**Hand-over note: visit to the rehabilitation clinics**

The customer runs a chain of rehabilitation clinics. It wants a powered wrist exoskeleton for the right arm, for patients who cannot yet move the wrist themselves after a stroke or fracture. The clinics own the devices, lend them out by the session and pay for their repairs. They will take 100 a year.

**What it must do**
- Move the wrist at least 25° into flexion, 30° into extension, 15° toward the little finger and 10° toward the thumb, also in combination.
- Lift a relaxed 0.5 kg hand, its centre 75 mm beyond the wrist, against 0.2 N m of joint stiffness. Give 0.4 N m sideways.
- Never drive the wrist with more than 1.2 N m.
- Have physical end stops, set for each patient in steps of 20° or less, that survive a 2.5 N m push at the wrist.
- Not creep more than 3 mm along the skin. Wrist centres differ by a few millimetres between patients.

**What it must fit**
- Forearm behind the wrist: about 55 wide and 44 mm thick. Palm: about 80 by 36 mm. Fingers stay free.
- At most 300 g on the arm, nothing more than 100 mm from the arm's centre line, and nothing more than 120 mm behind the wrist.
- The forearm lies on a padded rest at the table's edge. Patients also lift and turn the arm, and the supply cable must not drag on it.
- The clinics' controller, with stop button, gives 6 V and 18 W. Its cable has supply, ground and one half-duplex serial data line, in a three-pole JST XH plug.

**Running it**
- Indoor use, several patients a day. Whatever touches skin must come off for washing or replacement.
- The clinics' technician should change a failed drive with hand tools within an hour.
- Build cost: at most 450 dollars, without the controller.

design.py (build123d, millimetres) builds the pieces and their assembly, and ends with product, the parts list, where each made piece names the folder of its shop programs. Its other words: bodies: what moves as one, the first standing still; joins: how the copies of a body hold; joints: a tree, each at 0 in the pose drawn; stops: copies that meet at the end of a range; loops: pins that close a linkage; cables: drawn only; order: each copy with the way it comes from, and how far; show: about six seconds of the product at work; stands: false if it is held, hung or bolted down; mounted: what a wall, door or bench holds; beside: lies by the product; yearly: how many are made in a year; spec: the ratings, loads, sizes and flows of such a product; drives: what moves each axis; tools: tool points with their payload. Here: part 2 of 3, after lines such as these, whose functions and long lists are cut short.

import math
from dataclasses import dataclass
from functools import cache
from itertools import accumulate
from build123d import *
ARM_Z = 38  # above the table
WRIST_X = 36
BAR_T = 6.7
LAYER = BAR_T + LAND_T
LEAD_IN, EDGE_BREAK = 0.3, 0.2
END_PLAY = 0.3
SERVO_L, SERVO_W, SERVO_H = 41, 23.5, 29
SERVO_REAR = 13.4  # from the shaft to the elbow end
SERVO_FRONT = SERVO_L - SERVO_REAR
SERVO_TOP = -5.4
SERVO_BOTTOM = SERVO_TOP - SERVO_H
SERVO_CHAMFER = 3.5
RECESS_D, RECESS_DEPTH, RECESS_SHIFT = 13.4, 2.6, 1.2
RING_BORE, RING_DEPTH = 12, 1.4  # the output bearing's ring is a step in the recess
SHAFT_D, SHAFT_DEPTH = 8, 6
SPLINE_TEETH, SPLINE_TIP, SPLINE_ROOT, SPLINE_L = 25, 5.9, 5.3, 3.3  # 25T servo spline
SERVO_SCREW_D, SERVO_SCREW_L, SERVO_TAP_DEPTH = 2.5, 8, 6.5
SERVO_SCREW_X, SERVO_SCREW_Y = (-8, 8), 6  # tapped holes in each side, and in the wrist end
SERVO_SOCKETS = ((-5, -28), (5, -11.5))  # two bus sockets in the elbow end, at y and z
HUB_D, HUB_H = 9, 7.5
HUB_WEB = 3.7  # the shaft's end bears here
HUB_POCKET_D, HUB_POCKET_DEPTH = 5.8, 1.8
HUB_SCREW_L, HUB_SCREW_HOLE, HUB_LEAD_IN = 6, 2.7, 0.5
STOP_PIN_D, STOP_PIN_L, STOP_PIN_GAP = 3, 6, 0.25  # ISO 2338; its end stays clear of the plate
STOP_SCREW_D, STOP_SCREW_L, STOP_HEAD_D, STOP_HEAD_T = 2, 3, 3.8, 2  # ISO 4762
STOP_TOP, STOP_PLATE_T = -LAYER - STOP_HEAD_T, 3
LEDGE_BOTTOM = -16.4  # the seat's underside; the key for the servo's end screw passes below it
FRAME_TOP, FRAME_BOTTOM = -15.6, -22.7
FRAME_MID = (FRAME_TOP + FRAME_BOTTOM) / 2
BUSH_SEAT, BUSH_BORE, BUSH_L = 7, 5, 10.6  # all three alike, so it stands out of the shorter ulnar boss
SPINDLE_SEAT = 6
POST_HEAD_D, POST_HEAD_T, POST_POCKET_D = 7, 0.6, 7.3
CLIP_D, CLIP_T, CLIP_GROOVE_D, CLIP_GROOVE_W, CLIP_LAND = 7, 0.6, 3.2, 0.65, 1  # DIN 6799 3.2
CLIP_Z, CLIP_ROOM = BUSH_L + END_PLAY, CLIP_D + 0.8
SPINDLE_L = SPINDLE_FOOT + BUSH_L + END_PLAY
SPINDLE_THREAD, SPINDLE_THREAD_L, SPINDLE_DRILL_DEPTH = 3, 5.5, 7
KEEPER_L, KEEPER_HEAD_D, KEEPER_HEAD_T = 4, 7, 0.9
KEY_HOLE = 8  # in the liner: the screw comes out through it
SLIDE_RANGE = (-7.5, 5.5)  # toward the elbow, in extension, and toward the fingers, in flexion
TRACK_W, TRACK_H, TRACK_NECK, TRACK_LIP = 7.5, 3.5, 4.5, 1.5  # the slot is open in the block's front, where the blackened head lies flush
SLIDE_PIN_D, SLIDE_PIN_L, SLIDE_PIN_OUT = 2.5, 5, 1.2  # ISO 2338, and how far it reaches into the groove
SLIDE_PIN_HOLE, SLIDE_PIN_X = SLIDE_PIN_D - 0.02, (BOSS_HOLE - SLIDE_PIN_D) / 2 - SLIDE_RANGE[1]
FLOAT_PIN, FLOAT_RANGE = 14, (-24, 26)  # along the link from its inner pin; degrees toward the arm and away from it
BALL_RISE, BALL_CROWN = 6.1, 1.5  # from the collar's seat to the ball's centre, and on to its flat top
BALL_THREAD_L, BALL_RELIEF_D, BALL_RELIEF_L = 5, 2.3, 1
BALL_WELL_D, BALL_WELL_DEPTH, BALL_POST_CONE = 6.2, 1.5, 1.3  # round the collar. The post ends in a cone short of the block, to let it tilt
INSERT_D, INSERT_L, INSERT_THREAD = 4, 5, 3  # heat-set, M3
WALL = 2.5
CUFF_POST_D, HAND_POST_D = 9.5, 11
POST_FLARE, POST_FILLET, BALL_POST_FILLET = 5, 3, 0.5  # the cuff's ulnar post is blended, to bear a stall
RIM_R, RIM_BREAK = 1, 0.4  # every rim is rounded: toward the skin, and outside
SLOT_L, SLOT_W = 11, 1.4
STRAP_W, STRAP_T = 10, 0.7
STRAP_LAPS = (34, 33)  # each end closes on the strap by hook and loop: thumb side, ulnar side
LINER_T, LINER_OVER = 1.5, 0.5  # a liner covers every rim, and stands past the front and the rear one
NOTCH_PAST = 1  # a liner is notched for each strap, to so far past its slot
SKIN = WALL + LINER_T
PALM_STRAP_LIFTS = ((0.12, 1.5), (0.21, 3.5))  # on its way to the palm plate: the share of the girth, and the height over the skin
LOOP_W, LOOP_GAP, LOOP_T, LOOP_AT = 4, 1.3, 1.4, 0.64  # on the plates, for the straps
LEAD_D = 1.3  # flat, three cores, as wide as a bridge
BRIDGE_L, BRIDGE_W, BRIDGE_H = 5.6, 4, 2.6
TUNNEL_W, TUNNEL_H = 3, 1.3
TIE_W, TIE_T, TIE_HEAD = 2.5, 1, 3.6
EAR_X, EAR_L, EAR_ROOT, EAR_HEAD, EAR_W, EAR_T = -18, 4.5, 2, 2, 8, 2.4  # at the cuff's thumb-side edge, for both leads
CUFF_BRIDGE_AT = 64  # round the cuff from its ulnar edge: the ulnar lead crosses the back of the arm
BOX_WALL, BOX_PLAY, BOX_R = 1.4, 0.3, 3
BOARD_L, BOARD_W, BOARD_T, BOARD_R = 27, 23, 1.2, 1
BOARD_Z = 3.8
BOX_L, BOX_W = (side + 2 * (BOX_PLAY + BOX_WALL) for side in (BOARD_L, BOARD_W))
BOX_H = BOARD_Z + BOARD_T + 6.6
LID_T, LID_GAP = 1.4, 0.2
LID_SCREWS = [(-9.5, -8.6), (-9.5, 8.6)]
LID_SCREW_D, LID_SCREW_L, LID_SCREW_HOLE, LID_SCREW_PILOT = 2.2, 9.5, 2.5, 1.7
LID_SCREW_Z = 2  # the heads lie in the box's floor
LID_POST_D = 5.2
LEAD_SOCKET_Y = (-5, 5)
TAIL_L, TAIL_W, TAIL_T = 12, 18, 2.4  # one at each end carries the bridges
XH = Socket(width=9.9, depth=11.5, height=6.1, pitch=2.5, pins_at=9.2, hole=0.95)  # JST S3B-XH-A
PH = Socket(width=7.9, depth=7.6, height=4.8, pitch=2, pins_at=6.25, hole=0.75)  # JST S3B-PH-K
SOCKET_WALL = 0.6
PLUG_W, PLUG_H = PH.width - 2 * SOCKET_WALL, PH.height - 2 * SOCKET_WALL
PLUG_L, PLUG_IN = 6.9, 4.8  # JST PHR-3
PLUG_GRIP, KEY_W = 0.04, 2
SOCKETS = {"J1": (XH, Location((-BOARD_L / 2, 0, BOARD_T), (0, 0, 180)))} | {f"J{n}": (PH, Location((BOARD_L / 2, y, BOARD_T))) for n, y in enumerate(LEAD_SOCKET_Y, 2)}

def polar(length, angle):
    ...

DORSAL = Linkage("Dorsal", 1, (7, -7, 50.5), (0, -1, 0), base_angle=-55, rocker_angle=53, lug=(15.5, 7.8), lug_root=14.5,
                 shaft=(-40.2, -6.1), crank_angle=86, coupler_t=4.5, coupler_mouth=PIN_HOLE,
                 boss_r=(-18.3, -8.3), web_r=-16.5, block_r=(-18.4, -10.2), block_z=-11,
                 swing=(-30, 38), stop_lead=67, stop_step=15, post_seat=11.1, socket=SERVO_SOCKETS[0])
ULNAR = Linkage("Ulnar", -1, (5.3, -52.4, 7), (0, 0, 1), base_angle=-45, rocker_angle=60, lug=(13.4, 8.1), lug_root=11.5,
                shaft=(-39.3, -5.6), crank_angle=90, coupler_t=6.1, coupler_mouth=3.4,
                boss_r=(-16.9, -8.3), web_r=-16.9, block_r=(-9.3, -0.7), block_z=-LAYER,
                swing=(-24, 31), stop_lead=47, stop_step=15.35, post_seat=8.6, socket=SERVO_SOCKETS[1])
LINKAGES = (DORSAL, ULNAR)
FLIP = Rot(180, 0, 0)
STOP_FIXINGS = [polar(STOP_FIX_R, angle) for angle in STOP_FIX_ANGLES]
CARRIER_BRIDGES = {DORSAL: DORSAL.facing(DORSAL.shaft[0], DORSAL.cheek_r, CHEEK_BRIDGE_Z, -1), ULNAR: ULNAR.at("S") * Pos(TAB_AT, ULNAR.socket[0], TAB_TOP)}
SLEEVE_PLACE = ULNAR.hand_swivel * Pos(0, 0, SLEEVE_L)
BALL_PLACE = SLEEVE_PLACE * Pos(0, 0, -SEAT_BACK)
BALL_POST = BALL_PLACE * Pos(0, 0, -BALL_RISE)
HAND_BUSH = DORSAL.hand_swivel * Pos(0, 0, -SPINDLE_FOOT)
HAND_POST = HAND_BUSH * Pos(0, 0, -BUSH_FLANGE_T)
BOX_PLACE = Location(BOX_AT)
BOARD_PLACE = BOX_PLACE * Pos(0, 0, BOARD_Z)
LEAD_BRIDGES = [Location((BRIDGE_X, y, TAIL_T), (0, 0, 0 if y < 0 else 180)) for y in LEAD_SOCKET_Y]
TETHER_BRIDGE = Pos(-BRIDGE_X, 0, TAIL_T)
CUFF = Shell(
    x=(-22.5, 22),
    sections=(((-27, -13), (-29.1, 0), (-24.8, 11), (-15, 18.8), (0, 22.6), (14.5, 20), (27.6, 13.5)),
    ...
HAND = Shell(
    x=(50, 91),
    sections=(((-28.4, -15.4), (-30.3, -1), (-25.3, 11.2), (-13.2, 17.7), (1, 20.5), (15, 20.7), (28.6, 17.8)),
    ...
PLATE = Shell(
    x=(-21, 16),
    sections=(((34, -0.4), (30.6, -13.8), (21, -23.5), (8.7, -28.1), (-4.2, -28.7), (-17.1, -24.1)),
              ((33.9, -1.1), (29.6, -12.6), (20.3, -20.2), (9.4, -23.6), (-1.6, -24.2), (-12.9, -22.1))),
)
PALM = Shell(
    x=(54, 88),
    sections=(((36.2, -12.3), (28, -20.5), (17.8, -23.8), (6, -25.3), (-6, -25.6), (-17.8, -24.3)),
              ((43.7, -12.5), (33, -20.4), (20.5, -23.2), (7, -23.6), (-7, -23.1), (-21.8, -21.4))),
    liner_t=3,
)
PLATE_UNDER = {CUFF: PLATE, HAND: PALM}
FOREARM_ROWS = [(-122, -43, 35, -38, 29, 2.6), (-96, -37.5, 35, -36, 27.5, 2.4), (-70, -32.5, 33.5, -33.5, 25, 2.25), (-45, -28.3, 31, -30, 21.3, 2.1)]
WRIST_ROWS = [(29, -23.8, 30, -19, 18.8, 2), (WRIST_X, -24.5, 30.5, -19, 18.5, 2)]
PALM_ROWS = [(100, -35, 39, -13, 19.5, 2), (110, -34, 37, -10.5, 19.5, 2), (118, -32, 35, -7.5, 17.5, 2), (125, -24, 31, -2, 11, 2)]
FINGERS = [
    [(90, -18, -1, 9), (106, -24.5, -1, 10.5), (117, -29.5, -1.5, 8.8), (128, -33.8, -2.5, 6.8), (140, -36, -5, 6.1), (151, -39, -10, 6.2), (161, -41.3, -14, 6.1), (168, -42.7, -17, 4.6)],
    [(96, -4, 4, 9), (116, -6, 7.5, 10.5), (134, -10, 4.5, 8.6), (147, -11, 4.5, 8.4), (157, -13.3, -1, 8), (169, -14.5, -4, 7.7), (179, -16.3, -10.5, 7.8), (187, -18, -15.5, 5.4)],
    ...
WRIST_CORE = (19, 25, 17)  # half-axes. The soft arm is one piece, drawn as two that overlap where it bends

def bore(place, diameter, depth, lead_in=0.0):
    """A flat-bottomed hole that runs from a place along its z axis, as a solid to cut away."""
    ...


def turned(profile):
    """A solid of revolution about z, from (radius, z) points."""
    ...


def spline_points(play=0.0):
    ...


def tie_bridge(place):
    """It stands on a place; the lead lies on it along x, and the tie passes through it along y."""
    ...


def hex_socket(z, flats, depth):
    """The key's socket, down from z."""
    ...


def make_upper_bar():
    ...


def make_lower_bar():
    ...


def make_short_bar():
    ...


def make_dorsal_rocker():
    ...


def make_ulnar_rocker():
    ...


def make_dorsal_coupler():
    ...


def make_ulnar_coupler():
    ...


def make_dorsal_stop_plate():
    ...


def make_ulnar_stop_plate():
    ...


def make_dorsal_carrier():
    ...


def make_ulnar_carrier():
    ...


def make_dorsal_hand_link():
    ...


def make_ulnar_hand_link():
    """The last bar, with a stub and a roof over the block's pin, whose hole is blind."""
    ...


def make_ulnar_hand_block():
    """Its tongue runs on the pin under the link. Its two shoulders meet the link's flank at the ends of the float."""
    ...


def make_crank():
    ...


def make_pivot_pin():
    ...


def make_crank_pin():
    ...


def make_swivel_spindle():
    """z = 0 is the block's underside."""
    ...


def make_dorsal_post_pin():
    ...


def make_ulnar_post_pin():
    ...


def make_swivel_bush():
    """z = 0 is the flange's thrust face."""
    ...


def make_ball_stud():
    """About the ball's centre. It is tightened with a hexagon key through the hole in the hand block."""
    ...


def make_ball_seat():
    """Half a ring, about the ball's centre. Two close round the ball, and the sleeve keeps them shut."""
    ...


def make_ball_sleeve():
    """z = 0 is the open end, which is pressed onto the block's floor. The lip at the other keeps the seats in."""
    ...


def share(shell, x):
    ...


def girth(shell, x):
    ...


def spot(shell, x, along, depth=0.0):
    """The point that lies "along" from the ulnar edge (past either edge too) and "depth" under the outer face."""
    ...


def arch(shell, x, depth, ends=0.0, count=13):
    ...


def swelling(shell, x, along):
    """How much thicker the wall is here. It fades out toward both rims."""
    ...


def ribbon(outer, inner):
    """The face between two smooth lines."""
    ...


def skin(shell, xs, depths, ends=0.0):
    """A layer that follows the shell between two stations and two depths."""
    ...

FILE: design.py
def wall(shell, count=25):
    """The bare shell, with its rims rounded."""
    sections = []
    for x in (shell.x[0], sum(shell.x) / 2, shell.x[1]):
        steps = [girth(shell, x) * k / (count - 1) for k in range(count)]
        sections.append(ribbon([spot(shell, x, along, -swelling(shell, x, along)) for along in steps], arch(shell, x, WALL, count=count)))
    x = sum(shell.x) / 2
    with BuildPart(mode=Mode.PRIVATE) as part:
        loft(sections)
        for depth, radius in ((WALL, RIM_R), (0, RIM_BREAK)):
            middle = spot(shell, x, girth(shell, x) / 2, depth)
            fillet(min(part.faces(), key=lambda face: face.distance_to(middle)).edges(), radius)
    return part.part


def slot_inset(shell, x, radial):
    rear, front = shell.radial_slot
    return rear + (front - rear) * share(shell, x) if radial else shell.ulnar_slot


def patch(shell, x, along, depths):
    """A four-sided face, between two distances from the first edge and two depths."""
    corners = [(along[0], depths[0]), (along[1], depths[0]), (along[1], depths[1]), (along[0], depths[1])]
    return Face(Wire.make_polygon([spot(shell, x, *corner) for corner in corners]))


def edge_patch(shell, x, radial, reach, depths):
    """The same at one edge: reach is measured in from that edge."""
    return patch(shell, x, [girth(shell, x) - s if radial else s for s in reach], depths)


def on_shell(shell, x, along, depth=0.0):
    """A place whose x axis runs on round the shell, and whose z axis points away from the arm."""
    here = spot(shell, x, along, depth)
    return Location(Plane(here, x_dir=spot(shell, x, along + 0.01, depth) - here, z_dir=spot(shell, x, along, depth - 1) - here))


def strap_slots(shell):
    slots = []
    for middle in shell.slots:
        for radial in (False, True):
            ends = [(x, slot_inset(shell, x, radial)) for x in (middle - SLOT_L / 2, middle + SLOT_L / 2)]
            slots.append(Solid.make_loft([edge_patch(shell, x, radial, (s - SLOT_W / 2, s + SLOT_W / 2), (-1, WALL + 1)).outer_wire() for x, s in ends], ruled=True))
    return slots


def shell_with_posts(shell, posts):
    """posts: the place of each one's end, its diameter and the radius at its root."""
    with BuildPart(mode=Mode.PRIVATE) as part:
        add(wall(shell))
        for place, diameter, root in posts:
            outside = part.faces().sort_by(SortBy.AREA)[-1]
            way = Plane(place).z_dir
            reach = min((p - place.position).length for p, _ in outside.find_intersection_points(Axis(place.position, -way)))
            stub = Solid.make_cylinder(diameter / 2, reach + 4.5, Plane(place.position, z_dir=-way))
            add(stub.cut(skin(shell, shell.x, (WALL / 2, 4 * WALL), ends=-1)))
            ring = part.edges().filter_by(lambda e: all(abs((e @ t - place.position).cross(way).length - diameter / 2) < 0.01 and (place.position - e @ t).dot(way) > 1 for t in (0, 0.5, 1)))
            if root:
                fillet(ring, root)
    return part.part


def pin_seat(m):
    """Through a cuff post, with a pocket for the pin's head inside the shell."""
    down = m.cuff_post * FLIP
    return [bore(down, SPINDLE_SEAT, m.post_seat), bore(down * Pos(0, 0, m.post_seat), POST_POCKET_D, 5)]


def socket_windows():
    """The ways through the box's end walls: one for the tether's plug, one for both leads' plugs."""
    widths = {-1: XH.width, 1: PH.width + LEAD_SOCKET_Y[1] - LEAD_SOCKET_Y[0]}
    return [Solid.make_box(4, width + 0.6, BOX_H, Plane((side * (BOARD_L / 2 + 1) - 2, -width / 2 - 0.3, BOARD_Z + BOARD_T))) for side, width in widths.items()]


def make_junction_box():
    with BuildPart() as box:
        with BuildSketch():
            RectangleRounded(BOX_L, BOX_W, BOX_R)
        extrude(amount=BOX_H)
        with BuildSketch():
            RectangleRounded(BOX_L + 2 * TAIL_L, TAIL_W, 1.5)
        extrude(amount=TAIL_T)
        with BuildSketch(Plane.XY.offset(BOX_WALL)):
            RectangleRounded(BOARD_L + 2 * BOX_PLAY, BOARD_W + 2 * BOX_PLAY, BOARD_R)
        extrude(amount=BOX_H, mode=Mode.SUBTRACT)
        with BuildSketch(Plane.XY.offset(BOX_WALL)):
            for x, y in LID_SCREWS:
                with Locations((BOARD_L / 2 - 1, math.copysign(BOARD_W / 2 - 0.5, y))):
                    Rectangle(5, 2)
                with Locations((x, y)):
                    Circle(3.5)
        extrude(amount=BOARD_Z - BOX_WALL)
        add(socket_windows(), mode=Mode.SUBTRACT)
        for x, y in LID_SCREWS:
            add([bore(Pos(x, y, 0), LID_SCREW_HOLE, BOARD_Z), bore(Pos(x, y, 0), 4.7, LID_SCREW_Z)], mode=Mode.SUBTRACT)
        add([tie_bridge(place) for place in (*LEAD_BRIDGES, TETHER_BRIDGE)])
    return box.part


def ear_place():
    """The ear's root at the cuff's edge, in its face toward the arm."""
    return on_shell(CUFF, EAR_X, girth(CUFF, EAR_X), EAR_T + 0.05)


def cuff_bridge():
    """It stands square on the flank of the swelling."""
    stations = ((EAR_X, CUFF_BRIDGE_AT), (EAR_X, CUFF_BRIDGE_AT + 0.01), (EAR_X + 0.01, CUFF_BRIDGE_AT))
    here, onward, ahead = (spot(CUFF, x, along, 0.2 - swelling(CUFF, x, along)) for x, along in stations)
    return Location(Plane(here, x_dir=onward - here, z_dir=(ahead - here).cross(onward - here)))

def make_forearm_shell():
    with BuildPart() as shell:
        add(shell_with_posts(CUFF, [(DORSAL.cuff_post, CUFF_POST_D, POST_FLARE), (ULNAR.cuff_post, CUFF_POST_D, POST_FILLET)]))
        with BuildSketch(Plane(ear_place())):
            Rectangle(EAR_ROOT, BRIDGE_W, align=(Align.MAX, Align.CENTER))
            Rectangle(EAR_L, BRIDGE_W, align=(Align.MIN, Align.CENTER))
            with Locations((EAR_L, 0)):
                RectangleRounded(EAR_HEAD, EAR_W, 0.8, align=(Align.MIN, Align.CENTER))
        extrude(amount=EAR_T)
        add(tie_bridge(cuff_bridge()))
        add(strap_slots(CUFF) + pin_seat(DORSAL) + pin_seat(ULNAR), mode=Mode.SUBTRACT)
    return shell.part


def make_hand_shell():
    with BuildPart() as shell:
        add(shell_with_posts(HAND, [(HAND_POST, HAND_POST_D, POST_FLARE), (BALL_POST * Pos(0, 0, BALL_WELL_DEPTH - BALL_POST_CONE), HAND_POST_D, BALL_POST_FILLET)]))
        with Locations(BALL_POST * Pos(0, 0, BALL_WELL_DEPTH)):
            Cone(HAND_POST_D / 2, BALL_WELL_D / 2 + RIM_BREAK, BALL_POST_CONE, align=(Align.CENTER, Align.CENTER, Align.MAX))
        add(strap_slots(HAND), mode=Mode.SUBTRACT)
        # the bush's seat, and room for the screw's head from inside the shell
        add([bore(HAND_POST * FLIP, BUSH_SEAT, BUSH_L, LEAD_IN), bore(HAND_BUSH * FLIP * Pos(0, 0, BUSH_L - END_PLAY), KEEPER_HEAD_D + 0.6, 10)], mode=Mode.SUBTRACT)
        add([bore(BALL_POST, BALL_WELL_D, BALL_WELL_DEPTH), bore(BALL_POST * FLIP, INSERT_D, 10, LEAD_IN)], mode=Mode.SUBTRACT)
    return shell.part


def plate_under(shell):
    """With a loop for each of the shell's straps."""
    plate = PLATE_UNDER[shell]

    def across_plate(xs, width, depths):
        return [patch(plate, x, (LOOP_AT * girth(plate, x) - width / 2, LOOP_AT * girth(plate, x) + width / 2), depths) for x in xs]

    reach = SLOT_L / 2 + LOOP_T
    with BuildPart() as part:
        for middle in shell.slots:
            loft(across_plate((middle - reach, middle + reach), LOOP_W, (-LOOP_GAP - LOOP_T, 1)), ruled=True)
            loft(across_plate((middle - SLOT_L / 2, middle + SLOT_L / 2), 2 * LOOP_W, (-LOOP_GAP, 2)), ruled=True, mode=Mode.SUBTRACT)
        add(wall(plate))
    return part.part


def make_forearm_plate():
    return plate_under(CUFF)


def make_palm_plate():
    return plate_under(HAND)


def liner_span(shell):
    return shell.x[0] - LINER_OVER, shell.x[1] + LINER_OVER


def notches(shell):
    """In a liner: at which edge each lies, and the x and the depth of its two ends."""
    return [(radial, [(x, slot_inset(shell, x, radial) + SLOT_W / 2 + NOTCH_PAST) for x in (middle - SLOT_L / 2, middle + SLOT_L / 2)])
            for middle in shell.slots for radial in (False, True)]


def liner(shell, swivels=()):
    with BuildPart() as part:
        add(skin(shell, liner_span(shell), (WALL, WALL + shell.liner_t)))
        for radial, ends in notches(shell):
            loft([edge_patch(shell, x, radial, (-1, reach), (WALL - 1, SKIN + 1)) for x, reach in ends], ruled=True, mode=Mode.SUBTRACT)
        for swivel in swivels:
            add(bore(swivel * FLIP, KEY_HOLE, 20), mode=Mode.SUBTRACT)
    return part.part


def make_forearm_liner():
    return liner(CUFF)


def make_hand_liner():
    return liner(HAND, [DORSAL.hand_swivel])


def make_plate_liner():
    return liner(PLATE)


def make_palm_liner():
    return liner(PALM)


def make_box_lid():
    """The screws draw its two posts onto the board; a lip at each side locates it. z = 0 is the box's rim."""
    foot = BOARD_Z + BOARD_T - BOX_H
    with BuildPart() as lid:
        with BuildSketch(Plane.XY.offset(LID_GAP)):
            RectangleRounded(BOX_L, BOX_W, BOX_R)
        extrude(amount=LID_T)
        fillet(lid.edges().group_by(Axis.Z)[-1], 1)
        with BuildSketch(Plane.XY.offset(LID_GAP)):
            with Locations(*LID_SCREWS):
                Circle(LID_POST_D / 2)
        extrude(amount=foot - LID_GAP)
        with BuildSketch(Plane.XY.offset(LID_GAP)):
            with GridLocations(0, BOARD_W - 1.2, 1, 2):
                with Locations((4, 0)):
                    Rectangle(16, 1.2)
        extrude(amount=-1.5)
        add([bore(Pos(x, y, foot), LID_SCREW_PILOT, LID_GAP - foot + 0.4, LEAD_IN) for x, y in LID_SCREWS], mode=Mode.SUBTRACT)
    return lid.part


def socket_pins(socket):
    return [(-socket.pins_at, k * socket.pitch) for k in (-1, 0, 1)]


def make_junction_board():
    with BuildPart() as board:
        with BuildSketch():
            RectangleRounded(BOARD_L, BOARD_W, BOARD_R)
            with Locations(*LID_SCREWS):
                Circle(LID_SCREW_HOLE / 2, mode=Mode.SUBTRACT)
            for socket, place in SOCKETS.values():
                with Locations(*[(place * Pos(x, y, -BOARD_T)).position for x, y in socket_pins(socket)]):
                    Circle(socket.hole / 2, mode=Mode.SUBTRACT)
        extrude(amount=BOARD_T)
    return board.part


# ================================================================ bought parts


# The servo's tapped holes, each with its z axis pointing into the case.
SERVO_HOLES = [Location((x, side * SERVO_W / 2, FRAME_MID), (side * 90, 0, 0)) for x in SERVO_SCREW_X for side in (-1, 1)]
SERVO_HOLES += [Location((SERVO_FRONT, side * SERVO_SCREW_Y, FRAME_MID), (0, -90, 0)) for side in (-1, 1)]


def make_servo_case():
    """About its shaft, at its height in the linkage's frame."""
    middle = SERVO_L / 2 - SERVO_REAR
    with BuildPart() as case:
        with Locations((middle, 0, SERVO_TOP)):
            Box(SERVO_L, SERVO_W, SERVO_H, align=(Align.CENTER, Align.CENTER, Align.MAX))
        chamfer(case.edges().filter_by(Axis.X).group_by(Axis.Z)[-1], SERVO_CHAMFER)
        with Locations((RECESS_SHIFT, 0, SERVO_TOP)):
            CounterBoreHole(RING_BORE / 2, RECESS_D / 2, RING_DEPTH, RECESS_DEPTH)
        with Locations((0, 0, SERVO_TOP)):
            Hole(SHAFT_D / 2 + 0.03, RECESS_DEPTH + SHAFT_DEPTH)
        with Locations((SERVO_FRONT - 2.5, -3.2, SERVO_TOP), (SERVO_FRONT - 2.5, 3.2, SERVO_TOP)):
            Hole(1.55, 1.5)
        # the corner posts of the bottom cover stand back a little
        with BuildSketch(Plane.XY.offset(SERVO_BOTTOM)):
            with Locations((middle, 0)):
                with GridLocations(SERVO_L, SERVO_W, 2, 2):
                    Rectangle(8, 9)
                Rectangle(SERVO_L - 0.3, SERVO_W - 0.3, mode=Mode.SUBTRACT)
        extrude(amount=FRAME_BOTTOM - SERVO_BOTTOM, mode=Mode.SUBTRACT)
        with BuildSketch(Plane.YZ.offset(-SERVO_REAR)):
            with Locations(*SERVO_SOCKETS):
                Rectangle(PLUG_W, PLUG_H)
                Rectangle(KEY_W, PH.height / 2, align=(Align.CENTER, Align.MIN))
        extrude(amount=PLUG_IN, mode=Mode.SUBTRACT)
        add([bore(place, SERVO_SCREW_D, SERVO_TAP_DEPTH) for place in SERVO_HOLES], mode=Mode.SUBTRACT)
    return case.part


def make_servo_shaft():
    foot = SERVO_TOP - RECESS_DEPTH - SHAFT_DEPTH
    with BuildPart() as shaft:
        add(turned([(0, foot), (SHAFT_D / 2, foot), (SHAFT_D / 2, -HUB_H - 0.3), (2.5, -HUB_H - 0.3), (2.5, -HUB_WEB), (0, -HUB_WEB)]))
        with BuildSketch(Plane.XY.offset(-HUB_H - 0.3)):
            Polygon(*spline_points(), align=None)
        extrude(amount=SPLINE_L)
        with Locations((0, 0, -HUB_WEB)):
            Hole(SERVO_SCREW_D / 2, 6)
    return shaft.part


def screw(head, diameter, length, key):
    """head: its outline from the shank's top, up to the axis."""
    r = diameter / 2
    with BuildPart() as part:
        add(turned([(0, -length), (r - 0.3, -length), (r, 0.3 - length), *head]))
        add(hex_socket(head[-1][1], *key), mode=Mode.SUBTRACT)
    return part.part


def button_screw(length):
    return screw([(1.25, 0), (2.35, 0), (2.35, 0.25), (1.9, 0.9), (1, 1.4), (0, 1.4)], SERVO_SCREW_D, length, (1.5, 1))


def make_crank_screw():
    return button_screw(HUB_SCREW_L)


def make_end_screw():
    return button_screw(SERVO_SCREW_L)


def make_plate_screw():
    return button_screw(SERVO_SCREW_L)


def make_stop_screw():
    head = STOP_HEAD_D / 2
    return screw([(STOP_SCREW_D / 2, 0), (head, 0), (head, STOP_HEAD_T - EDGE_BREAK), (head - EDGE_BREAK, STOP_HEAD_T), (0, STOP_HEAD_T)], STOP_SCREW_D, STOP_SCREW_L, (1.5, 1.1))


def make_servo_screw():
    return screw([(1.25, -1.55), (2.8, 0), (0, 0)], SERVO_SCREW_D, SERVO_SCREW_L, (1.5, 1.1))


def make_swivel_screw():
    head = KEEPER_HEAD_D / 2
    return screw([(SPINDLE_THREAD / 2, 0), (head, 0), (head, KEEPER_HEAD_T), (0, KEEPER_HEAD_T)], SPINDLE_THREAD, KEEPER_L, (1.5, 1.5))


def make_lid_screw():
    r = LID_SCREW_D / 2
    with BuildPart() as part:
        add(turned([(0, -LID_SCREW_L), (0.2, -LID_SCREW_L), (r, 1.8 - LID_SCREW_L), (r, 0), (2.1, 0), (2.1, 1.05), (1.4, 1.8), (0, 1.8)]))
        with BuildSketch(Plane.XY.offset(1.8)):
            Rectangle(2, 0.5)
            Rectangle(0.5, 2)
        extrude(amount=-1, mode=Mode.SUBTRACT)
    return part.part


def make_insert():
    inner, outer = INSERT_THREAD / 2, INSERT_D / 2
    return turned([(inner, -INSERT_L), (outer, -INSERT_L), (outer, 0), (inner, 0)])


def make_stop_pin():
    r = STOP_PIN_D / 2
    return turned([(0, 0), (r - LEAD_IN, 0), (r, LEAD_IN), (r, STOP_PIN_L - LEAD_IN), (r - LEAD_IN, STOP_PIN_L), (0, STOP_PIN_L)])


def make_slide_pin():
    r, end = SLIDE_PIN_D / 2, SLIDE_PIN_D / 10
    return turned([(0, 0), (r - end, 0), (r, end), (r, SLIDE_PIN_L - end), (r - end, SLIDE_PIN_L), (0, SLIDE_PIN_L)])


def make_clip():
    with BuildPart() as clip:
        with BuildSketch():
            Circle(CLIP_D / 2)
            Circle(CLIP_GROOVE_D / 2, mode=Mode.SUBTRACT)
            Rectangle(CLIP_D, 0.85 * CLIP_GROOVE_D, align=(Align.MIN, Align.CENTER), mode=Mode.SUBTRACT)
        extrude(amount=CLIP_T)
    return clip.part


def cable_tie(low, high):
    """Drawn tight between two heights, with its head at one side."""
    width, middle = BRIDGE_W + 0.06, (low + high) / 2
    with BuildPart() as tie:
        with BuildSketch(Plane.YZ):
            with Locations((0, middle)):
                RectangleRounded(width + 2 * TIE_T, high - low + 2 * TIE_T, TIE_T)
                Rectangle(width, high - low, mode=Mode.SUBTRACT)
        extrude(amount=TIE_W / 2, both=True)
        with Locations((0, -width / 2, middle)):
            Box(TIE_HEAD, TIE_HEAD, TIE_HEAD, align=(Align.CENTER, Align.MAX, Align.CENTER))
    return tie.part


def make_cable_tie():
    return cable_tie(TUNNEL_H, BRIDGE_H + LEAD_D)


def make_cuff_tie():
    return cable_tie(-0.03, EAR_T + 2 * LEAD_D)


def header(socket):
    with BuildPart() as part:
        Box(socket.depth, socket.width, socket.height, align=(Align.MAX, Align.CENTER, Align.MIN))
        with Locations((0, 0, SOCKET_WALL)):
            Box(PLUG_IN, socket.width - 2 * SOCKET_WALL, socket.height - 2 * SOCKET_WALL, align=(Align.MAX, Align.CENTER, Align.MIN), mode=Mode.SUBTRACT)
            Box(PLUG_IN, KEY_W, socket.height, align=(Align.MAX, Align.CENTER, Align.MIN), mode=Mode.SUBTRACT)
        with BuildSketch():
            with Locations(*socket_pins(socket)):
                Circle(socket.hole / 2 - 0.1)
        extrude(amount=-BOARD_T - 1.2)
    return part.part


def make_tether_socket():
    return header(XH)


def make_lead_socket():
    return header(PH)


def housing(socket):
    """A plug. It goes in toward -z, until z = 0 is the socket's mouth."""
    width, height = socket.width - 2 * SOCKET_WALL, socket.height - 2 * SOCKET_WALL
    with BuildPart() as plug:
        with Locations((0, 0, -PLUG_IN)):
            Box(width + PLUG_GRIP, height, PLUG_L, align=(Align.CENTER, Align.CENTER, Align.MIN))
            Box(KEY_W - 0.2, socket.height / 2 - 0.1, PLUG_L, align=(Align.CENTER, Align.MIN, Align.MIN))
        with Locations((0, 0, PLUG_L - PLUG_IN)):
            Box(socket.width - 0.1, height + 0.8, 1, align=(Align.CENTER, Align.CENTER, Align.MAX))
    return plug.part


def make_lead_plug():
    return housing(PH)


def make_tether_plug():
    return housing(XH)


# ================================================================ straps, and the fitting arm that they hold


def belly(shell, x):
    """The skin from the shell's thumb-side edge round the underside to its ulnar edge."""
    f = share(shell, x)
    under = [Vector(x, a[0] + (b[0] - a[0]) * f, ARM_Z + a[1] + (b[1] - a[1]) * f) for a, b in zip(*shell.bellies)]
    length = girth(shell, x)
    ends = [spot(shell, x, along, SKIN) for along in (length, length - 1, 1, 0)]
    return Edge.make_spline([ends[0], *under, ends[3]], tangents=[ends[0] - ends[1], ends[2] - ends[3]], scale=False)


def over_plate(shell, x):
    """A strap's way: from its shell's thumb-side edge over the plate to the ulnar edge."""
    plate = PLATE_UNDER[shell]
    line, length = belly(shell, x), girth(plate, x)
    start = [line @ 0, spot(shell, x, girth(shell, x) + 3, SKIN - 1)]
    if shell is HAND:
        start += [line @ u + Vector(0, -(line % u).Z, (line % u).Y) * lift for u, lift in PALM_STRAP_LIFTS]
    return Edge.make_spline([*start, *(spot(plate, x, length * k / 8, -0.05) for k in range(9)), line @ 1])


def strap(shell, middle):
    """Each end passes through a slot and back onto the strap, so that it comes off to be washed."""
    xs = (middle - STRAP_W / 2, middle + STRAP_W / 2)

    def layer(x, depths, length=None):
        """A length counts from the thumb side; a negative one from the ulnar side."""
        line = over_plate(shell, x)
        part = (length or line.length) / line.length
        steps = [(line @ u, line % u) for u in (k / 24 * abs(part) + (1 + part) * (part < 0) for k in range(25))]
        return ribbon(*([p + Vector(0, -way.Z, way.Y) * depth for p, way in steps] for depth in depths))

    with BuildPart() as part:
        loft([layer(x, (STRAP_T, 0)) for x in xs], ruled=True)
        for lap in (STRAP_LAPS[0], -STRAP_LAPS[1]):
            loft([layer(x, (2 * STRAP_T, STRAP_T / 2), lap) for x in xs], ruled=True)
        for radial in (False, True):
            for grow, mode in ((STRAP_T + 0.1, Mode.ADD), (0.1, Mode.SUBTRACT)):
                eyes = [edge_patch(shell, x, radial, (-grow, slot_inset(shell, x, radial) - SLOT_W / 2 + grow), (-grow, WALL + grow)) for x in xs]
                loft([eye.fillet_2d(STRAP_T, eye.vertices()) if mode == Mode.ADD else eye for eye in eyes], ruled=True, mode=mode)
    return part.part


def make_rear_forearm_strap():
    return strap(CUFF, CUFF.slots[0])


def make_front_forearm_strap():
    return strap(CUFF, CUFF.slots[1])


def make_rear_palm_strap():
    return strap(HAND, HAND.slots[0])


def make_front_palm_strap():
    return strap(HAND, HAND.slots[1])


def limb_section(shell, x):
    """Points all round the skin under a shell."""
    line = belly(shell, x)
    return arch(shell, x, SKIN, count=11) + [line @ (k / 12) for k in range(1, 12)]


def stretched(points, row):
    """A section drawn out to the sizes of a row."""
    x, y0, y1, z0, z1, full = row
    ys, zs = [p.Y for p in points], [p.Z for p in points]
    out = []
    for y, z in zip(ys, zs):
        a, b = (2 * (v - min(vs)) / (max(vs) - min(vs)) - 1 for v, vs in ((y, ys), (z, zs)))
        swell = math.hypot(a, b) / (abs(a) ** full + abs(b) ** full) ** (1 / full)
        out.append(Vector(x, y0 + (y1 - y0) * (a * swell + 1) / 2, ARM_Z + z0 + (z1 - z0) * (b * swell + 1) / 2))
    return out


def even(rows, gaps, step):
    """Rows of numbers at even steps, on curves through the given ones that never overshoot them."""
    rates = [[(v - u) / gap for u, v in zip(a, b)] for a, b, gap in zip(rows, rows[1:], gaps)]
    slopes = [rates[0], *([2 * p * q / (p + q) if p * q > 0 else 0 for p, q in zip(a, b)] for a, b in zip(rates, rates[1:])), rates[-1]]
    out, count = [], round(sum(gaps) / step)
    for i in range(count + 1):
        s, k = i * sum(gaps) / count, 0
        while k < len(gaps) - 1 and s > gaps[k]:
            s, k = s - gaps[k], k + 1
        t, h = s / gaps[k], gaps[k]
        out.append([(1 + 2 * t) * (1 - t) ** 2 * a + t * (1 - t) ** 2 * h * p + t * t * (3 - 2 * t) * b + t * t * (t - 1) * h * q
                    for a, b, p, q in zip(rows[k], rows[k + 1], slopes[k], slopes[k + 1])])
    return out


def limb(sections, step):
    rows = [[points[0].X, *(v for p in points for v in (p.Y, p.Z))] for points in sections]
    wires = []
    for x, *rest in even(rows, [b[0] - a[0] for a, b in zip(rows, rows[1:])], step):
        points = [Vector(x, y, z) for y, z in zip(rest[::2], rest[1::2])]
        wires.append(Wire([Edge.make_spline(points, periodic=True, parameters=list(range(len(points) + 1)))]))
    return Solid.make_loft(wires)


def stations(shell, count=4):
    rear, front = shell.x
    return [limb_section(shell, rear + (front - rear) * k / (count - 1)) for k in range(count)]


def wrist_core(grow):
    _, y0, y1, z0, z1, _ = WRIST_ROWS[-1]
    long, wide, high = (half + grow for half in WRIST_CORE)
    rows = [(WRIST_X + long * math.sin(math.radians(a)), math.cos(math.radians(a))) for a in (-10, 10, 30, 50, 70)]
    return Solid.make_loft([Wire.make_ellipse(wide * f, high * f, Plane((x, (y0 + y1) / 2, ARM_Z + (z0 + z1) / 2), x_dir=(0, 1, 0), z_dir=(1, 0, 0))) for x, f in rows])


def make_fitting_forearm():
    under = stations(CUFF)
    with BuildPart() as arm:
        add(limb([stretched(under[0], row) for row in FOREARM_ROWS] + under + [stretched(under[-1], row) for row in WRIST_ROWS], 7.5))
        add(wrist_core(0))
    return arm.part


def finger(joints):
    """Round sections along a smooth line; the last joint is the middle of the fingertip."""
    line = Edge.make_spline([Vector(x, y, z + ARM_Z) for x, y, z, _ in joints])
    run = [0, *accumulate(math.dist(a[:3], b[:3]) for a, b in zip(joints, joints[1:]))]
    tip = joints[-1][3]
    profile = [(s, joint[3]) for s, joint in zip(run, joints)] + [(run[-1] + p.X, p.Y) for p in (polar(tip, a) for a in (65, 40, 20, 6))]
    wires = []
    for s, radius in even(profile, [math.dist(a, b) for a, b in zip(profile, profile[1:])], 2.5):
        u = min(s / run[-1], 1)
        way = line % u
        wires.append(Wire.make_circle(radius, Plane(line @ u + way * (s - u * run[-1]), x_dir=Vector(0, 1, 0).cross(way), z_dir=way)))
    return Solid.make_loft(wires)


def make_fitting_hand():
    under = stations(HAND)
    wrist = stretched(limb_section(CUFF, CUFF.x[1]), (WRIST_X + 0.2, *WRIST_ROWS[-1][1:]))
    with BuildPart() as hand:
        add(limb([wrist] + under + [stretched(under[-1], row) for row in PALM_ROWS], 4.5))
        for joints in FINGERS:
            add(finger(joints))
        add(wrist_core(0.3), mode=Mode.SUBTRACT)
    return hand.part


# ================================================================ assembly

PIVOTS = [*((name, -BAR_T) for name in "ABCDEFG"), ("P", 0)]


def servo_plug(m):
    return m.at("S") * Location(Plane((-SERVO_REAR, *m.socket), x_dir=(0, -1, 0), z_dir=(-1, 0, 0)))


def board_plug(name):
    socket, place = SOCKETS[name]
    return BOARD_PLACE * place * Location(Plane((0, 0, socket.height / 2), x_dir=(0, 1, 0), z_dir=(1, 0, 0)))


if __name__ == "__main__":
    case, shaft, crank, plug, stop_pin = make_servo_case(), make_servo_shaft(), make_crank(), make_lead_plug(), make_stop_pin()
    upper_bar, lower_bar, short_bar, pivot_pin, crank_pin = make_upper_bar(), make_lower_bar(), make_short_bar(), make_pivot_pin(), make_crank_pin()
    bush, clip, seat, crank_screw, servo_screw = make_swivel_bush(), make_clip(), make_ball_seat(), make_crank_screw(), make_servo_screw()
    end_screw, lid_screw, lead_socket, tie = make_end_screw(), make_lid_screw(), make_lead_socket(), make_cable_tie()
    plate_screw, stop_screw = make_plate_screw(), make_stop_screw()
    assembly = Compound(children=[
        Location() * make_forearm_shell(),  # Forearm shell-1
        Location() * make_hand_shell(),  # Hand shell-1
        Location() * make_forearm_liner(),  # Forearm liner-1
        Location() * make_hand_liner(),  # Hand liner-1
        Location() * make_forearm_plate(),  # Forearm plate-1
        Location() * make_plate_liner(),  # Plate liner-1
        Location() * make_palm_plate(),  # Palm plate-1
        Location() * make_palm_liner(),  # Palm liner-1
        DORSAL.at("A") * make_dorsal_carrier(),  # Dorsal carrier-1
        ULNAR.at("A") * make_ulnar_carrier(),  # Ulnar carrier-1
        DORSAL.at("A", 0, DORSAL.rocker_angle) * make_dorsal_rocker(),  # Dorsal rocker-1
        ULNAR.at("A", 0, ULNAR.rocker_angle) * make_ulnar_rocker(),  # Ulnar rocker-1
        DORSAL.at("A", BAR_T) * make_dorsal_coupler(),  # Dorsal coupler-1
        ULNAR.at("A", BAR_T) * make_ulnar_coupler(),  # Ulnar coupler-1
        DORSAL.at("A") * make_dorsal_hand_link(),  # Dorsal hand link-1
        ULNAR.at("A") * make_ulnar_hand_link(),  # Ulnar hand link-1
        ULNAR.at("A") * make_ulnar_hand_block(),  # Ulnar hand block-1
        *[m.at("B", 0, m.rocker_angle) * upper_bar for m in LINKAGES],  # Upper bar
        *[m.at("C", -LAYER, m.base_angle) * lower_bar for m in LINKAGES],  # Lower bar
        *[m.at("E", -LAYER, m.base_angle) * short_bar for m in LINKAGES],  # Short bar
        *[m.at("S") * case for m in LINKAGES],  # Servo case
        *[m.at("S", 0, m.crank_angle - 90 * m.side) * shaft for m in LINKAGES],  # Servo shaft
        *[m.at("S", 0, m.crank_angle - 90 * m.side) * crank for m in LINKAGES],  # Crank
        *[m.at("S", -HUB_POCKET_DEPTH) * crank_screw for m in LINKAGES],  # Crank screw, thread lock
        *[m.facing(m.shaft[0] + x, m.cheek_r, FRAME_MID, -1) * servo_screw for m in LINKAGES for x in SERVO_SCREW_X],  # Servo screw, thread lock
        *[Location(Plane(m.point(*m.end_screw), z_dir=(1, 0, 0))) * end_screw for m in LINKAGES],  # End screw, thread lock
        *[place * pivot_pin for place in (*(m.at(pin, z) for m in LINKAGES for pin, z in PIVOTS), ULNAR.at("H", -BAR_T))],  # Pivot pin
        *[m.at("Q") * crank_pin for m in LINKAGES],  # Crank pin
        *[m.at("A", 0, m.rocker_angle) * Pos(m.local(m.stop_pin.X, m.stop_pin.Y, STOP_TOP + STOP_PIN_GAP)) * stop_pin for m in LINKAGES],  # Stop pin
        DORSAL.at("A", STOP_TOP) * make_dorsal_stop_plate(),  # Dorsal stop plate-1
        ULNAR.at("A", STOP_TOP) * make_ulnar_stop_plate(),  # Ulnar stop plate-1
        *[m.at("A", STOP_TOP) * Pos(m.local(p.X, p.Y)) * stop_screw for m in LINKAGES for p in (m.stop_holes[0], m.stop_holes[-1])],  # Stop screw
        *[m.at("A", LEDGE_BOTTOM) * Pos(m.local(p.X, p.Y)) * FLIP * plate_screw for m in LINKAGES for p in STOP_FIXINGS],  # Plate screw
        *[place * bush for place in (DORSAL.cuff_post * FLIP, ULNAR.cuff_post * FLIP, HAND_BUSH)],  # Swivel bush
        DORSAL.cuff_post * make_dorsal_post_pin(),  # Dorsal post pin-1
        ULNAR.cuff_post * make_ulnar_post_pin(),  # Ulnar post pin-1
        *[m.cuff_post * Pos(0, 0, CLIP_Z + (CLIP_GROOVE_W - CLIP_T) / 2) * Rot(0, 0, 90 * m.side) * clip for m in LINKAGES],  # E-clip
        DORSAL.hand_swivel * make_swivel_spindle(),  # Swivel spindle-1
        DORSAL.hand_swivel * Pos(SLIDE_PIN_X, 0, TRACK_H + SLIDE_PIN_OUT - SLIDE_PIN_L) * make_slide_pin(),  # Slide pin-1
        DORSAL.hand_swivel * Pos(0, 0, -SPINDLE_L) * FLIP * make_swivel_screw(),  # Swivel screw, thread lock-1
        BALL_POST * make_insert(),  # Insert-1
        BALL_PLACE * make_ball_stud(),  # Ball stud, thread lock-1
        *[BALL_PLACE * Rot(0, 0, turn) * seat for turn in (90, -90)],  # Ball seat

        SLEEVE_PLACE * make_ball_sleeve(),  # Ball sleeve-1
        BOARD_PLACE * make_junction_board(),  # Junction board-1
        BOARD_PLACE * SOCKETS["J1"][1] * make_tether_socket(),  # Tether socket-1
        *[BOARD_PLACE * SOCKETS[name][1] * lead_socket for name in ("J2", "J3")],  # Lead socket
        *[place * plug for place in (servo_plug(DORSAL), servo_plug(ULNAR), board_plug("J2"), board_plug("J3"))],  # Lead plug
        board_plug("J1") * make_tether_plug(),  # Tether plug-1
        *[place * tie for place in (*CARRIER_BRIDGES.values(), *(BOX_PLACE * bridge for bridge in (*LEAD_BRIDGES, TETHER_BRIDGE)), cuff_bridge())],  # Cable tie
        ear_place() * Pos(EAR_L / 2, 0, 0) * make_cuff_tie(),  # Cuff tie-1
        BOX_PLACE * make_junction_box(),  # Junction box-1
        BOX_PLACE * Pos(0, 0, BOX_H) * make_box_lid(),  # Box lid-1
        *[BOX_PLACE * Pos(x, y, LID_SCREW_Z) * FLIP * lid_screw for x, y in LID_SCREWS],  # Lid screw
        Location() * make_rear_forearm_strap(),  # Rear forearm strap-1
        Location() * make_front_forearm_strap(),  # Front forearm strap-1
        Location() * make_rear_palm_strap(),  # Rear palm strap-1
        Location() * make_front_palm_strap(),  # Front palm strap-1
        Location() * make_fitting_forearm(),  # Fitting forearm-1
        Location() * make_fitting_hand(),  # Fitting hand-1
    ])


# ================================================================ product


def xyz(v):
    return [round(c, 4) for c in v]


def copies(piece, first, last=None):
    return [f"{piece}-{k}" for k in range(first, (last or first) + 1)]


def thread(male, d, pitch, start, end):
    return {"male": male, "d": d, "pitch": pitch, "from": xyz(start), "to": xyz(end)}


GREY, BLACK, SKIN_TONE = "#4a4a4a plastic", "black paint", "#e0ae94 plastic"
SERVO = "serial bus servo 41 x 23.5 x 29, 6 V 1.5 A, 1.1 N m, metal gears 275:1, with potentiometer, driver, and overload and temperature cut-outs"
ARM = "soft foam fitting arm, right"
STRAP = {"bought": "hook-and-loop strap 10 x 0.7", "material": "fabric", "finish": "black fabric", "grams": 1}
CRANK_SCREW, SERVO_SCREW, END_SCREW, SWIVEL_SCREW, BALL_STUD = (f"{name}, thread lock" for name in ("Crank screw", "Servo screw", "End screw", "Swivel screw", "Ball stud"))


def made(name, material, finish, **more):
    return {name: {"folder": name.split(",")[0].lower().replace(" ", "_"), "material": material, "finish": finish, **more}}


def printed(name, finish=GREY):
    """What is not painted is dyed after tumbling"""
    return made(name, "PA12", finish)


def milled(name, colour="#4a4a4a"):
    return made(name, "aluminium 6061-T6", f"{colour} anodised aluminium")


def stainless(name, finish="stainless steel", **more):
    """From cold-drawn bar, with a yield of 400 MPa or more."""
    return made(name, "stainless steel 303", finish, **more)


def tapped_plate(m):
    holes = [(p, STOP_SCREW_D, 0.4) for p in m.stop_holes] + [(p, SERVO_SCREW_D, 0.45) for p in STOP_FIXINGS]
    return made(f"{m.name} stop plate", "stainless steel 304", "blackened steel",
                threads=[thread(False, d, pitch, m.local(p.X, p.Y), m.local(p.X, p.Y, -STOP_PLATE_T)) for p, d, pitch in holes])


pieces = {
    **printed("Forearm shell", BLACK), **printed("Hand shell", BLACK), **printed("Forearm plate"), **printed("Palm plate"), **printed("Junction box"), **printed("Box lid"),
    **printed("Dorsal carrier"), **printed("Ulnar carrier"), **printed("Short bar"), **printed("Ulnar hand link"), **printed("Ulnar hand block"),
    **tapped_plate(DORSAL), **tapped_plate(ULNAR),
    **milled("Crank", "#303030"), **milled("Dorsal coupler"), **milled("Ulnar coupler"), **milled("Dorsal rocker"), **milled("Ulnar rocker"), **milled("Upper bar"), **milled("Lower bar"), **milled("Dorsal hand link"),
    **stainless("Pivot pin"), **stainless("Crank pin"), **stainless("Ulnar post pin"), **stainless("Ball sleeve"),
    **made("Dorsal post pin", "stainless steel 420", "stainless steel"),  # from bar that is sold quenched and tempered (+QT800), with a yield of 600 MPa or more
    **stainless("Swivel spindle", "blackened steel", threads=[thread(False, SPINDLE_THREAD, 0.5, (0, 0, -SPINDLE_L), (0, 0, SPINDLE_THREAD_L - SPINDLE_L))]),
    **stainless(BALL_STUD, threads=[thread(True, INSERT_THREAD, 0.5, (0, 0, -BALL_RISE - BALL_RELIEF_L), (0, 0, -BALL_RISE - BALL_THREAD_L))]),
    **made("Ball seat", "phosphor bronze", "bronze"), **made("Swivel bush", "phosphor bronze", "bronze"),
    **made("Forearm liner", "foam", "black foam"), **made("Hand liner", "foam", "black foam"), **made("Plate liner", "foam", "black foam"), **made("Palm liner", "foam", "black foam"),
    **made("Junction board", "FR4", "green"),
    "Servo case": {"bought": SERVO, "material": "PA6-GF30", "finish": "#b4b4b4 plastic", "grams": 51,
                   "threads": [thread(False, SERVO_SCREW_D, 0.45, place.position, (place * Pos(0, 0, SERVO_TAP_DEPTH)).position) for place in SERVO_HOLES]},
    "Servo shaft": {"bought": SERVO, "material": "steel", "finish": "blackened steel", "grams": 4,
                    "threads": [thread(False, SERVO_SCREW_D, 0.45, (0, 0, -HUB_WEB), (0, 0, -HUB_WEB - 6))]},
    CRANK_SCREW: {"bought": "ISO7380 M2.5x6", "finish": "blackened steel"},
    SERVO_SCREW: {"bought": "ISO10642 M2.5x8"},
    END_SCREW: {"bought": "ISO7380 M2.5x8"},
    SWIVEL_SCREW: {"bought": "wafer-head socket screw M3 x 4, head 7 x 0.9", "material": "stainless steel 304", "finish": "stainless steel", "grams": 0.5,
                   "threads": [thread(True, SPINDLE_THREAD, 0.5, (0, 0, 0), (0, 0, -KEEPER_L))]},
    "Lid screw": {"bought": "TAPPING 2.2x9.5"},
    "Insert": {"bought": "INSERT M3x5"},
    "Stop pin": {"bought": "ISO2338 3x6"},
    "Slide pin": {"bought": "ISO2338 2.5x5"},
    "Stop screw": {"bought": "ISO4762 M2x3", "finish": "blackened steel"},
    "Plate screw": {"bought": "ISO7380 M2.5x8"},
    "E-clip": {"bought": "DIN6799 3.2", "finish": "blackened steel", "flexible": True},
    "Tether socket": {"bought": "JST S3B-XH-A connector, 3 poles, keyed, 3 A", "material": "PA6", "finish": "white plastic", "grams": 0.5},
    "Lead socket": {"bought": "JST S3B-PH-K connector, 3 poles, keyed, 2 A", "material": "PA6", "finish": "white plastic", "grams": 0.2},
    "Tether plug": {"bought": "JST XHP-3 plug, 3 poles, keyed, 3 A", "material": "PA6", "finish": "white plastic", "grams": 0.3},
    "Lead plug": {"bought": "JST PHR-3 plug, 3 poles, keyed, 2 A", "material": "PA6", "finish": "white plastic", "grams": 0.2},
    **{name: {"bought": "cable tie 2.5 x 1, cut flush", "material": "PA6", "finish": "black plastic", "grams": 0.1, "flexible": True} for name in ("Cable tie", "Cuff tie")},
    **{name: STRAP for name in ("Rear forearm strap", "Front forearm strap", "Rear palm strap", "Front palm strap")},
    "Fitting forearm": {"bought": ARM + ", forearm", "material": "foam", "finish": SKIN_TONE, "grams": 40, "prop": True},
    "Fitting hand": {"bought": ARM + ", hand", "material": "foam", "finish": SKIN_TONE, "grams": 20, "prop": True},
}

bodies = {"cuff": ["Forearm shell-1"]}
joins, joints, loops, stops, drives, order = [], [], [], [], [], []
# The servos' potentiometers are absolute. They are calibrated once, on the bench with no arm in the shells, and the readings are stored.
# Nothing is homed: at a start, and after the stop button, the controller reads where the wrist is and holds it there until it is told to go on.
# The wearer's range is set in the controller, and the stop screws go into the nearest holes outside it. No stroke reaches them.
# As drawn they are at their widest. With the other axis straight, the hand then has 30 degrees of flexion and 38 of extension, 15 radial and 20 ulnar.
# The axes are coupled: with both rockers on their stops it has up to 31 of flexion or 40 of extension, with 18 radial or 17 ulnar, so the stops are set
# for the corners of the wearer's range. The controller limits the wrist's own two angles, and turns both cranks for a plain flexion. The other hinges follow through the loops.
SERVO_JOINT = {"Dorsal": "flexion servo", "Ulnar": "deviation servo"}
BLOCK_PIN = f"Pivot pin-{len(LINKAGES) * len(PIVOTS) + 1}"

for n, m in enumerate(LINKAGES, 1):
    side, servo_joint = m.name.lower(), SERVO_JOINT[m.name]
    pin = {name: f"Pivot pin-{(n - 1) * len(PIVOTS) + k}" for k, (name, _) in enumerate(PIVOTS, 1)} | {"Q": f"Crank pin-{n}"}
    own = {part: f"{m.name} {part}-1" for part in ("carrier", "rocker", "coupler", "hand link")} | {part.lower(): f"{part}-{n}" for part in ("Upper bar", "Lower bar", "Short bar", "Crank")}
    pressed_in = {"rocker": "AC", "upper bar": "BDE", "hand link": "FG", "coupler": "PQ"}
    servo_screws, stop_screws, plate_screws = (copies(name, 2 * n - 1, 2 * n) for name in (SERVO_SCREW, "Stop screw", "Plate screw"))
    for part, copy in own.items():
        names = pressed_in.get(part, "")
        bodies[f"{side} {part}"] = [copy, *(pin[k] for k in names)]
        joins += [[pin[k], copy, "press"] for k in names]
    bodies[f"{side} carrier"] += [f"Servo case-{n}", *servo_screws, f"{END_SCREW}-{n}", f"Lead plug-{n}", f"Cable tie-{n}", f"Swivel bush-{n}"]
    bodies[f"{side} carrier"] += [f"{m.name} stop plate-1", *stop_screws, *plate_screws]
    bodies[f"{side} crank"] += [f"Servo shaft-{n}", f"{CRANK_SCREW}-{n}"]
    bodies[f"{side} rocker"].append(f"Stop pin-{n}")
    joins += [
        [f"Stop pin-{n}", own["rocker"], "press"],
        [f"Swivel bush-{n}", own["carrier"], "press"], [f"{m.name} post pin-1", "Forearm shell-1", "press"],  # set hot, so that the nylon fills the knurls
        [f"E-clip-{n}", f"{m.name} post pin-1", "snap"],
        [f"Lead plug-{n}", f"Servo case-{n}", "press"],  # held by its friction lock, and pulled out by hand
        [f"Cable tie-{n}", own["carrier"], "tie"],
    ]

    def hinge(name, on, moves, at, m=m, side=side):
        return {"name": name, "type": "hinge", "on": f"{side} {on}", "moves": f"{side} {moves}", "at": xyz(m.at(at, -BAR_T).position), "axis": xyz(Vector(m.normal) * m.side)}

    servo_range = [m.crank_turn(turn) for turn in m.swing]
    joints += [
        {"name": f"{side} base swivel", "type": "hinge", "on": "cuff", "moves": f"{side} carrier", "at": xyz(m.cuff_post.position), "axis": xyz(m.outward)},
        hinge(servo_joint, "carrier", "crank", "S") | {"range": servo_range},
        hinge(f"{side} crank pin", "crank", "coupler", "Q"),
        hinge(f"{side} rocker pivot", "carrier", "rocker", "A"),
        hinge(f"{side} upper bar pivot", "carrier", "upper bar", "B"),
        hinge(f"{side} lower bar pivot", "rocker", "lower bar", "C"),
        hinge(f"{side} short bar pivot", "upper bar", "short bar", "E"),
        hinge(f"{side} hand link pivot", "lower bar", "hand link", "F"),
    ]
    loops += [{"between": [f"{side} {a}", f"{side} {b}"], "at": xyz(m.at(at, -BAR_T).position), "axis": list(m.normal)}
              for a, b, at in (("coupler", "rocker", "P"), ("upper bar", "lower bar", "D"), ("short bar", "hand link", "G"))]
    stops += [{"joint": servo_joint, "at": end, "between": [f"Stop pin-{n}", head]} for end, head in zip(servo_range, stop_screws)]
    drives.append({"joint": servo_joint, "by": [f"Servo case-{n}", f"Servo shaft-{n}"], "rated": 0.55, "peak": 1.1, "speed": 60})  # the speed is the controller's limit

    up, down, inward = (xyz(v) for v in (Vector(m.normal), -Vector(m.normal), -m.outward))
    if m is ULNAR:
        order += [
            {"group": "ball", "steps": [
                {"put": [f"{BALL_STUD}-1"]},
                {"put": ["Ball seat-1"], "from": [1, 0, 0], "travel": 8},
                {"put": ["Ball seat-2"], "from": [-1, 0, 0], "travel": 8},
                {"put": ["Ball sleeve-1"], "from": inward, "travel": 25},
            ]},
            {"group": "ulnar block", "steps": [
                {"put": ["Ulnar hand block-1"]},
                {"put": ["@ball"], "from": inward, "travel": 15},
                {"put": [BLOCK_PIN], "from": down, "travel": 15},
                {"put": [own["hand link"]], "from": up, "travel": 15},
            ]},
        ]
    else:
        order.append({"group": "dorsal block", "steps": [
            {"put": [own["hand link"]]},
            {"put": ["Swivel spindle-1"], "from": [1, 0, 0], "travel": 18},  # with PTFE grease
            {"put": ["Slide pin-1"], "from": inward, "travel": 18},  # the slot's roof backs the head
        ]})
    # The pins stand heads down in a nest and pilot the lower pieces; the upper pieces are then pressed onto their tips.
    # The journals in the lower bars, cranks and rockers are greased, since these are aluminium, and so are the lower bars' lands.
    order += [
        {"group": f"{side} stops", "steps": [{"put": [f"{m.name} stop plate-1"]}, {"put": stop_screws, "from": up, "travel": 8}]},
        {"group": f"{side} rocker", "steps": [{"put": [own["rocker"]]}, {"put": [f"Stop pin-{n}"], "from": down, "travel": 10}]},
        {"group": f"{side} crank", "steps": [
            {"put": [pin["Q"]]},
            {"put": [own["crank"]], "from": up, "travel": 15},
            {"put": [own["coupler"]], "from": up, "travel": 15},
        ]},
        {"group": f"{side} carrier", "steps": [
            {"put": [own["carrier"]]},
            {"put": [f"Swivel bush-{n}"], "from": inward, "travel": 15},
            {"put": [f"Servo case-{n}", f"Servo shaft-{n}"], "from": down, "travel": 35},
            {"put": servo_screws, "from": inward, "travel": 10},
            {"put": [f"{END_SCREW}-{n}"], "from": [1, 0, 0], "travel": 20},
        ]},
        {"group": f"{side} linkage", "steps": [
            {"put": [pin[k] for k in "ABCDEFG"]},
            {"put": [f"@{side} carrier"], "from": up, "travel": 40},
            {"put": [own["lower bar"], own["short bar"]], "from": up, "travel": 20},
            {"put": [f"@{side} rocker"], "from": up, "travel": 15},
            {"put": [own["upper bar"]], "from": up, "travel": 15},
            {"put": [f"@{side} block"], "from": up, "travel": 25},
            {"put": [f"@{side} crank"], "from": up, "travel": 15},
            {"put": [f"{CRANK_SCREW}-{n}"], "from": up, "travel": 15},
            {"put": [pin["P"]], "from": down, "travel": 35},
            {"put": [f"@{side} stops"], "from": xyz(m.outward), "travel": 25},
            {"put": plate_screws, "from": down, "travel": 20},
        ]},
    ]

STRAPS = {f"{end} {kind} strap-1": holders for kind, holders in (("forearm", ("Forearm shell-1", "Forearm plate-1")), ("palm", ("Hand shell-1", "Palm plate-1"))) for end in ("Rear", "Front")}
bodies["dorsal spindle"] = ["Swivel spindle-1", "Slide pin-1", f"{SWIVEL_SCREW}-1"]
bodies["ulnar hand link"].append(BLOCK_PIN)
bodies["ulnar hand block"] = ["Ulnar hand block-1", "Ball sleeve-1", *copies("Ball seat", 1, 2)]
bodies["hand"] = ["Hand shell-1", "Hand liner-1", "Palm plate-1", "Palm liner-1", "Swivel bush-3", "Insert-1", f"{BALL_STUD}-1", "Rear palm strap-1", "Front palm strap-1", "Fitting hand-1"]
joints += [
    # The wearer's wrist moves it, and no stroke takes it to an end.
    {"name": "hand slide", "type": "slide", "on": "dorsal hand link", "moves": "dorsal spindle", "at": xyz((DORSAL.hand_swivel * Pos(0, 0, (TRACK_LIP + TRACK_H) / 2)).position), "axis": [1, 0, 0],
     "range": list(SLIDE_RANGE), "holds_by": "load"},
    {"name": "dorsal hand swivel", "type": "hinge", "on": "dorsal spindle", "moves": "hand", "at": xyz(DORSAL.hand_swivel.position), "axis": xyz(DORSAL.outward)},
    {"name": "ball float", "type": "hinge", "on": "ulnar hand link", "moves": "ulnar hand block", "at": xyz(ULNAR.at("H", -BAR_T).position), "axis": xyz(Vector(ULNAR.normal) * ULNAR.side),
     # The wearer's wrist moves it, and takes it furthest out in radial deviation. With the servos at zero and no hand in it, the shell meets the lower bar at 20.
     "range": list(FLOAT_RANGE), "after": {"deviation servo": ULNAR.crank_turn(ULNAR.swing[0] / 2)}, "holds_by": "load"},
]
loops.append({"between": ["ulnar hand block", "hand"], "type": "ball", "at": xyz(BALL_PLACE.position), "axis": xyz(ULNAR.outward)})
stops += [{"joint": "hand slide", "at": end, "between": ["Slide pin-1", "Dorsal hand link-1"]} for end in SLIDE_RANGE]
stops += [{"joint": "ball float", "at": end, "between": ["Ulnar hand block-1", "Ulnar hand link-1"]} for end in FLOAT_RANGE]
joins += [
    ["Slide pin-1", "Swivel spindle-1", "press"], [BLOCK_PIN, "Ulnar hand link-1", "press"],
    # the insert, the sleeve and the bush are set hot, so that the nylon fills their knurls
    ["Insert-1", "Hand shell-1", "press"], ["Ball sleeve-1", "Ulnar hand block-1", "press"], ["Swivel bush-3", "Hand shell-1", "press"],
    # self-adhesive, and peeled off for each new wearer
    ["Forearm liner-1", "Forearm shell-1", "glue"], ["Hand liner-1", "Hand shell-1", "glue"], ["Plate liner-1", "Forearm plate-1", "glue"], ["Palm liner-1", "Palm plate-1", "glue"],
    *([copy, "Junction board-1", "solder"] for copy in ("Tether socket-1", *copies("Lead socket", 1, 2))),
    # held by their friction locks, and pulled out by hand
    ["Lead plug-3", "Lead socket-1", "press"], ["Lead plug-4", "Lead socket-2", "press"], ["Tether plug-1", "Tether socket-1", "press"],
    ["Cuff tie-1", "Forearm shell-1", "tie"], *([copy, "Junction box-1", "tie"] for copy in copies("Cable tie", 3, 5)), ["Cable tie-6", "Forearm shell-1", "tie"],
    # a strap is wound round the bars of its slots and closed by hook and loop
    *([copy, holder, "tie"] for copy, holders in STRAPS.items() for holder in holders),
]
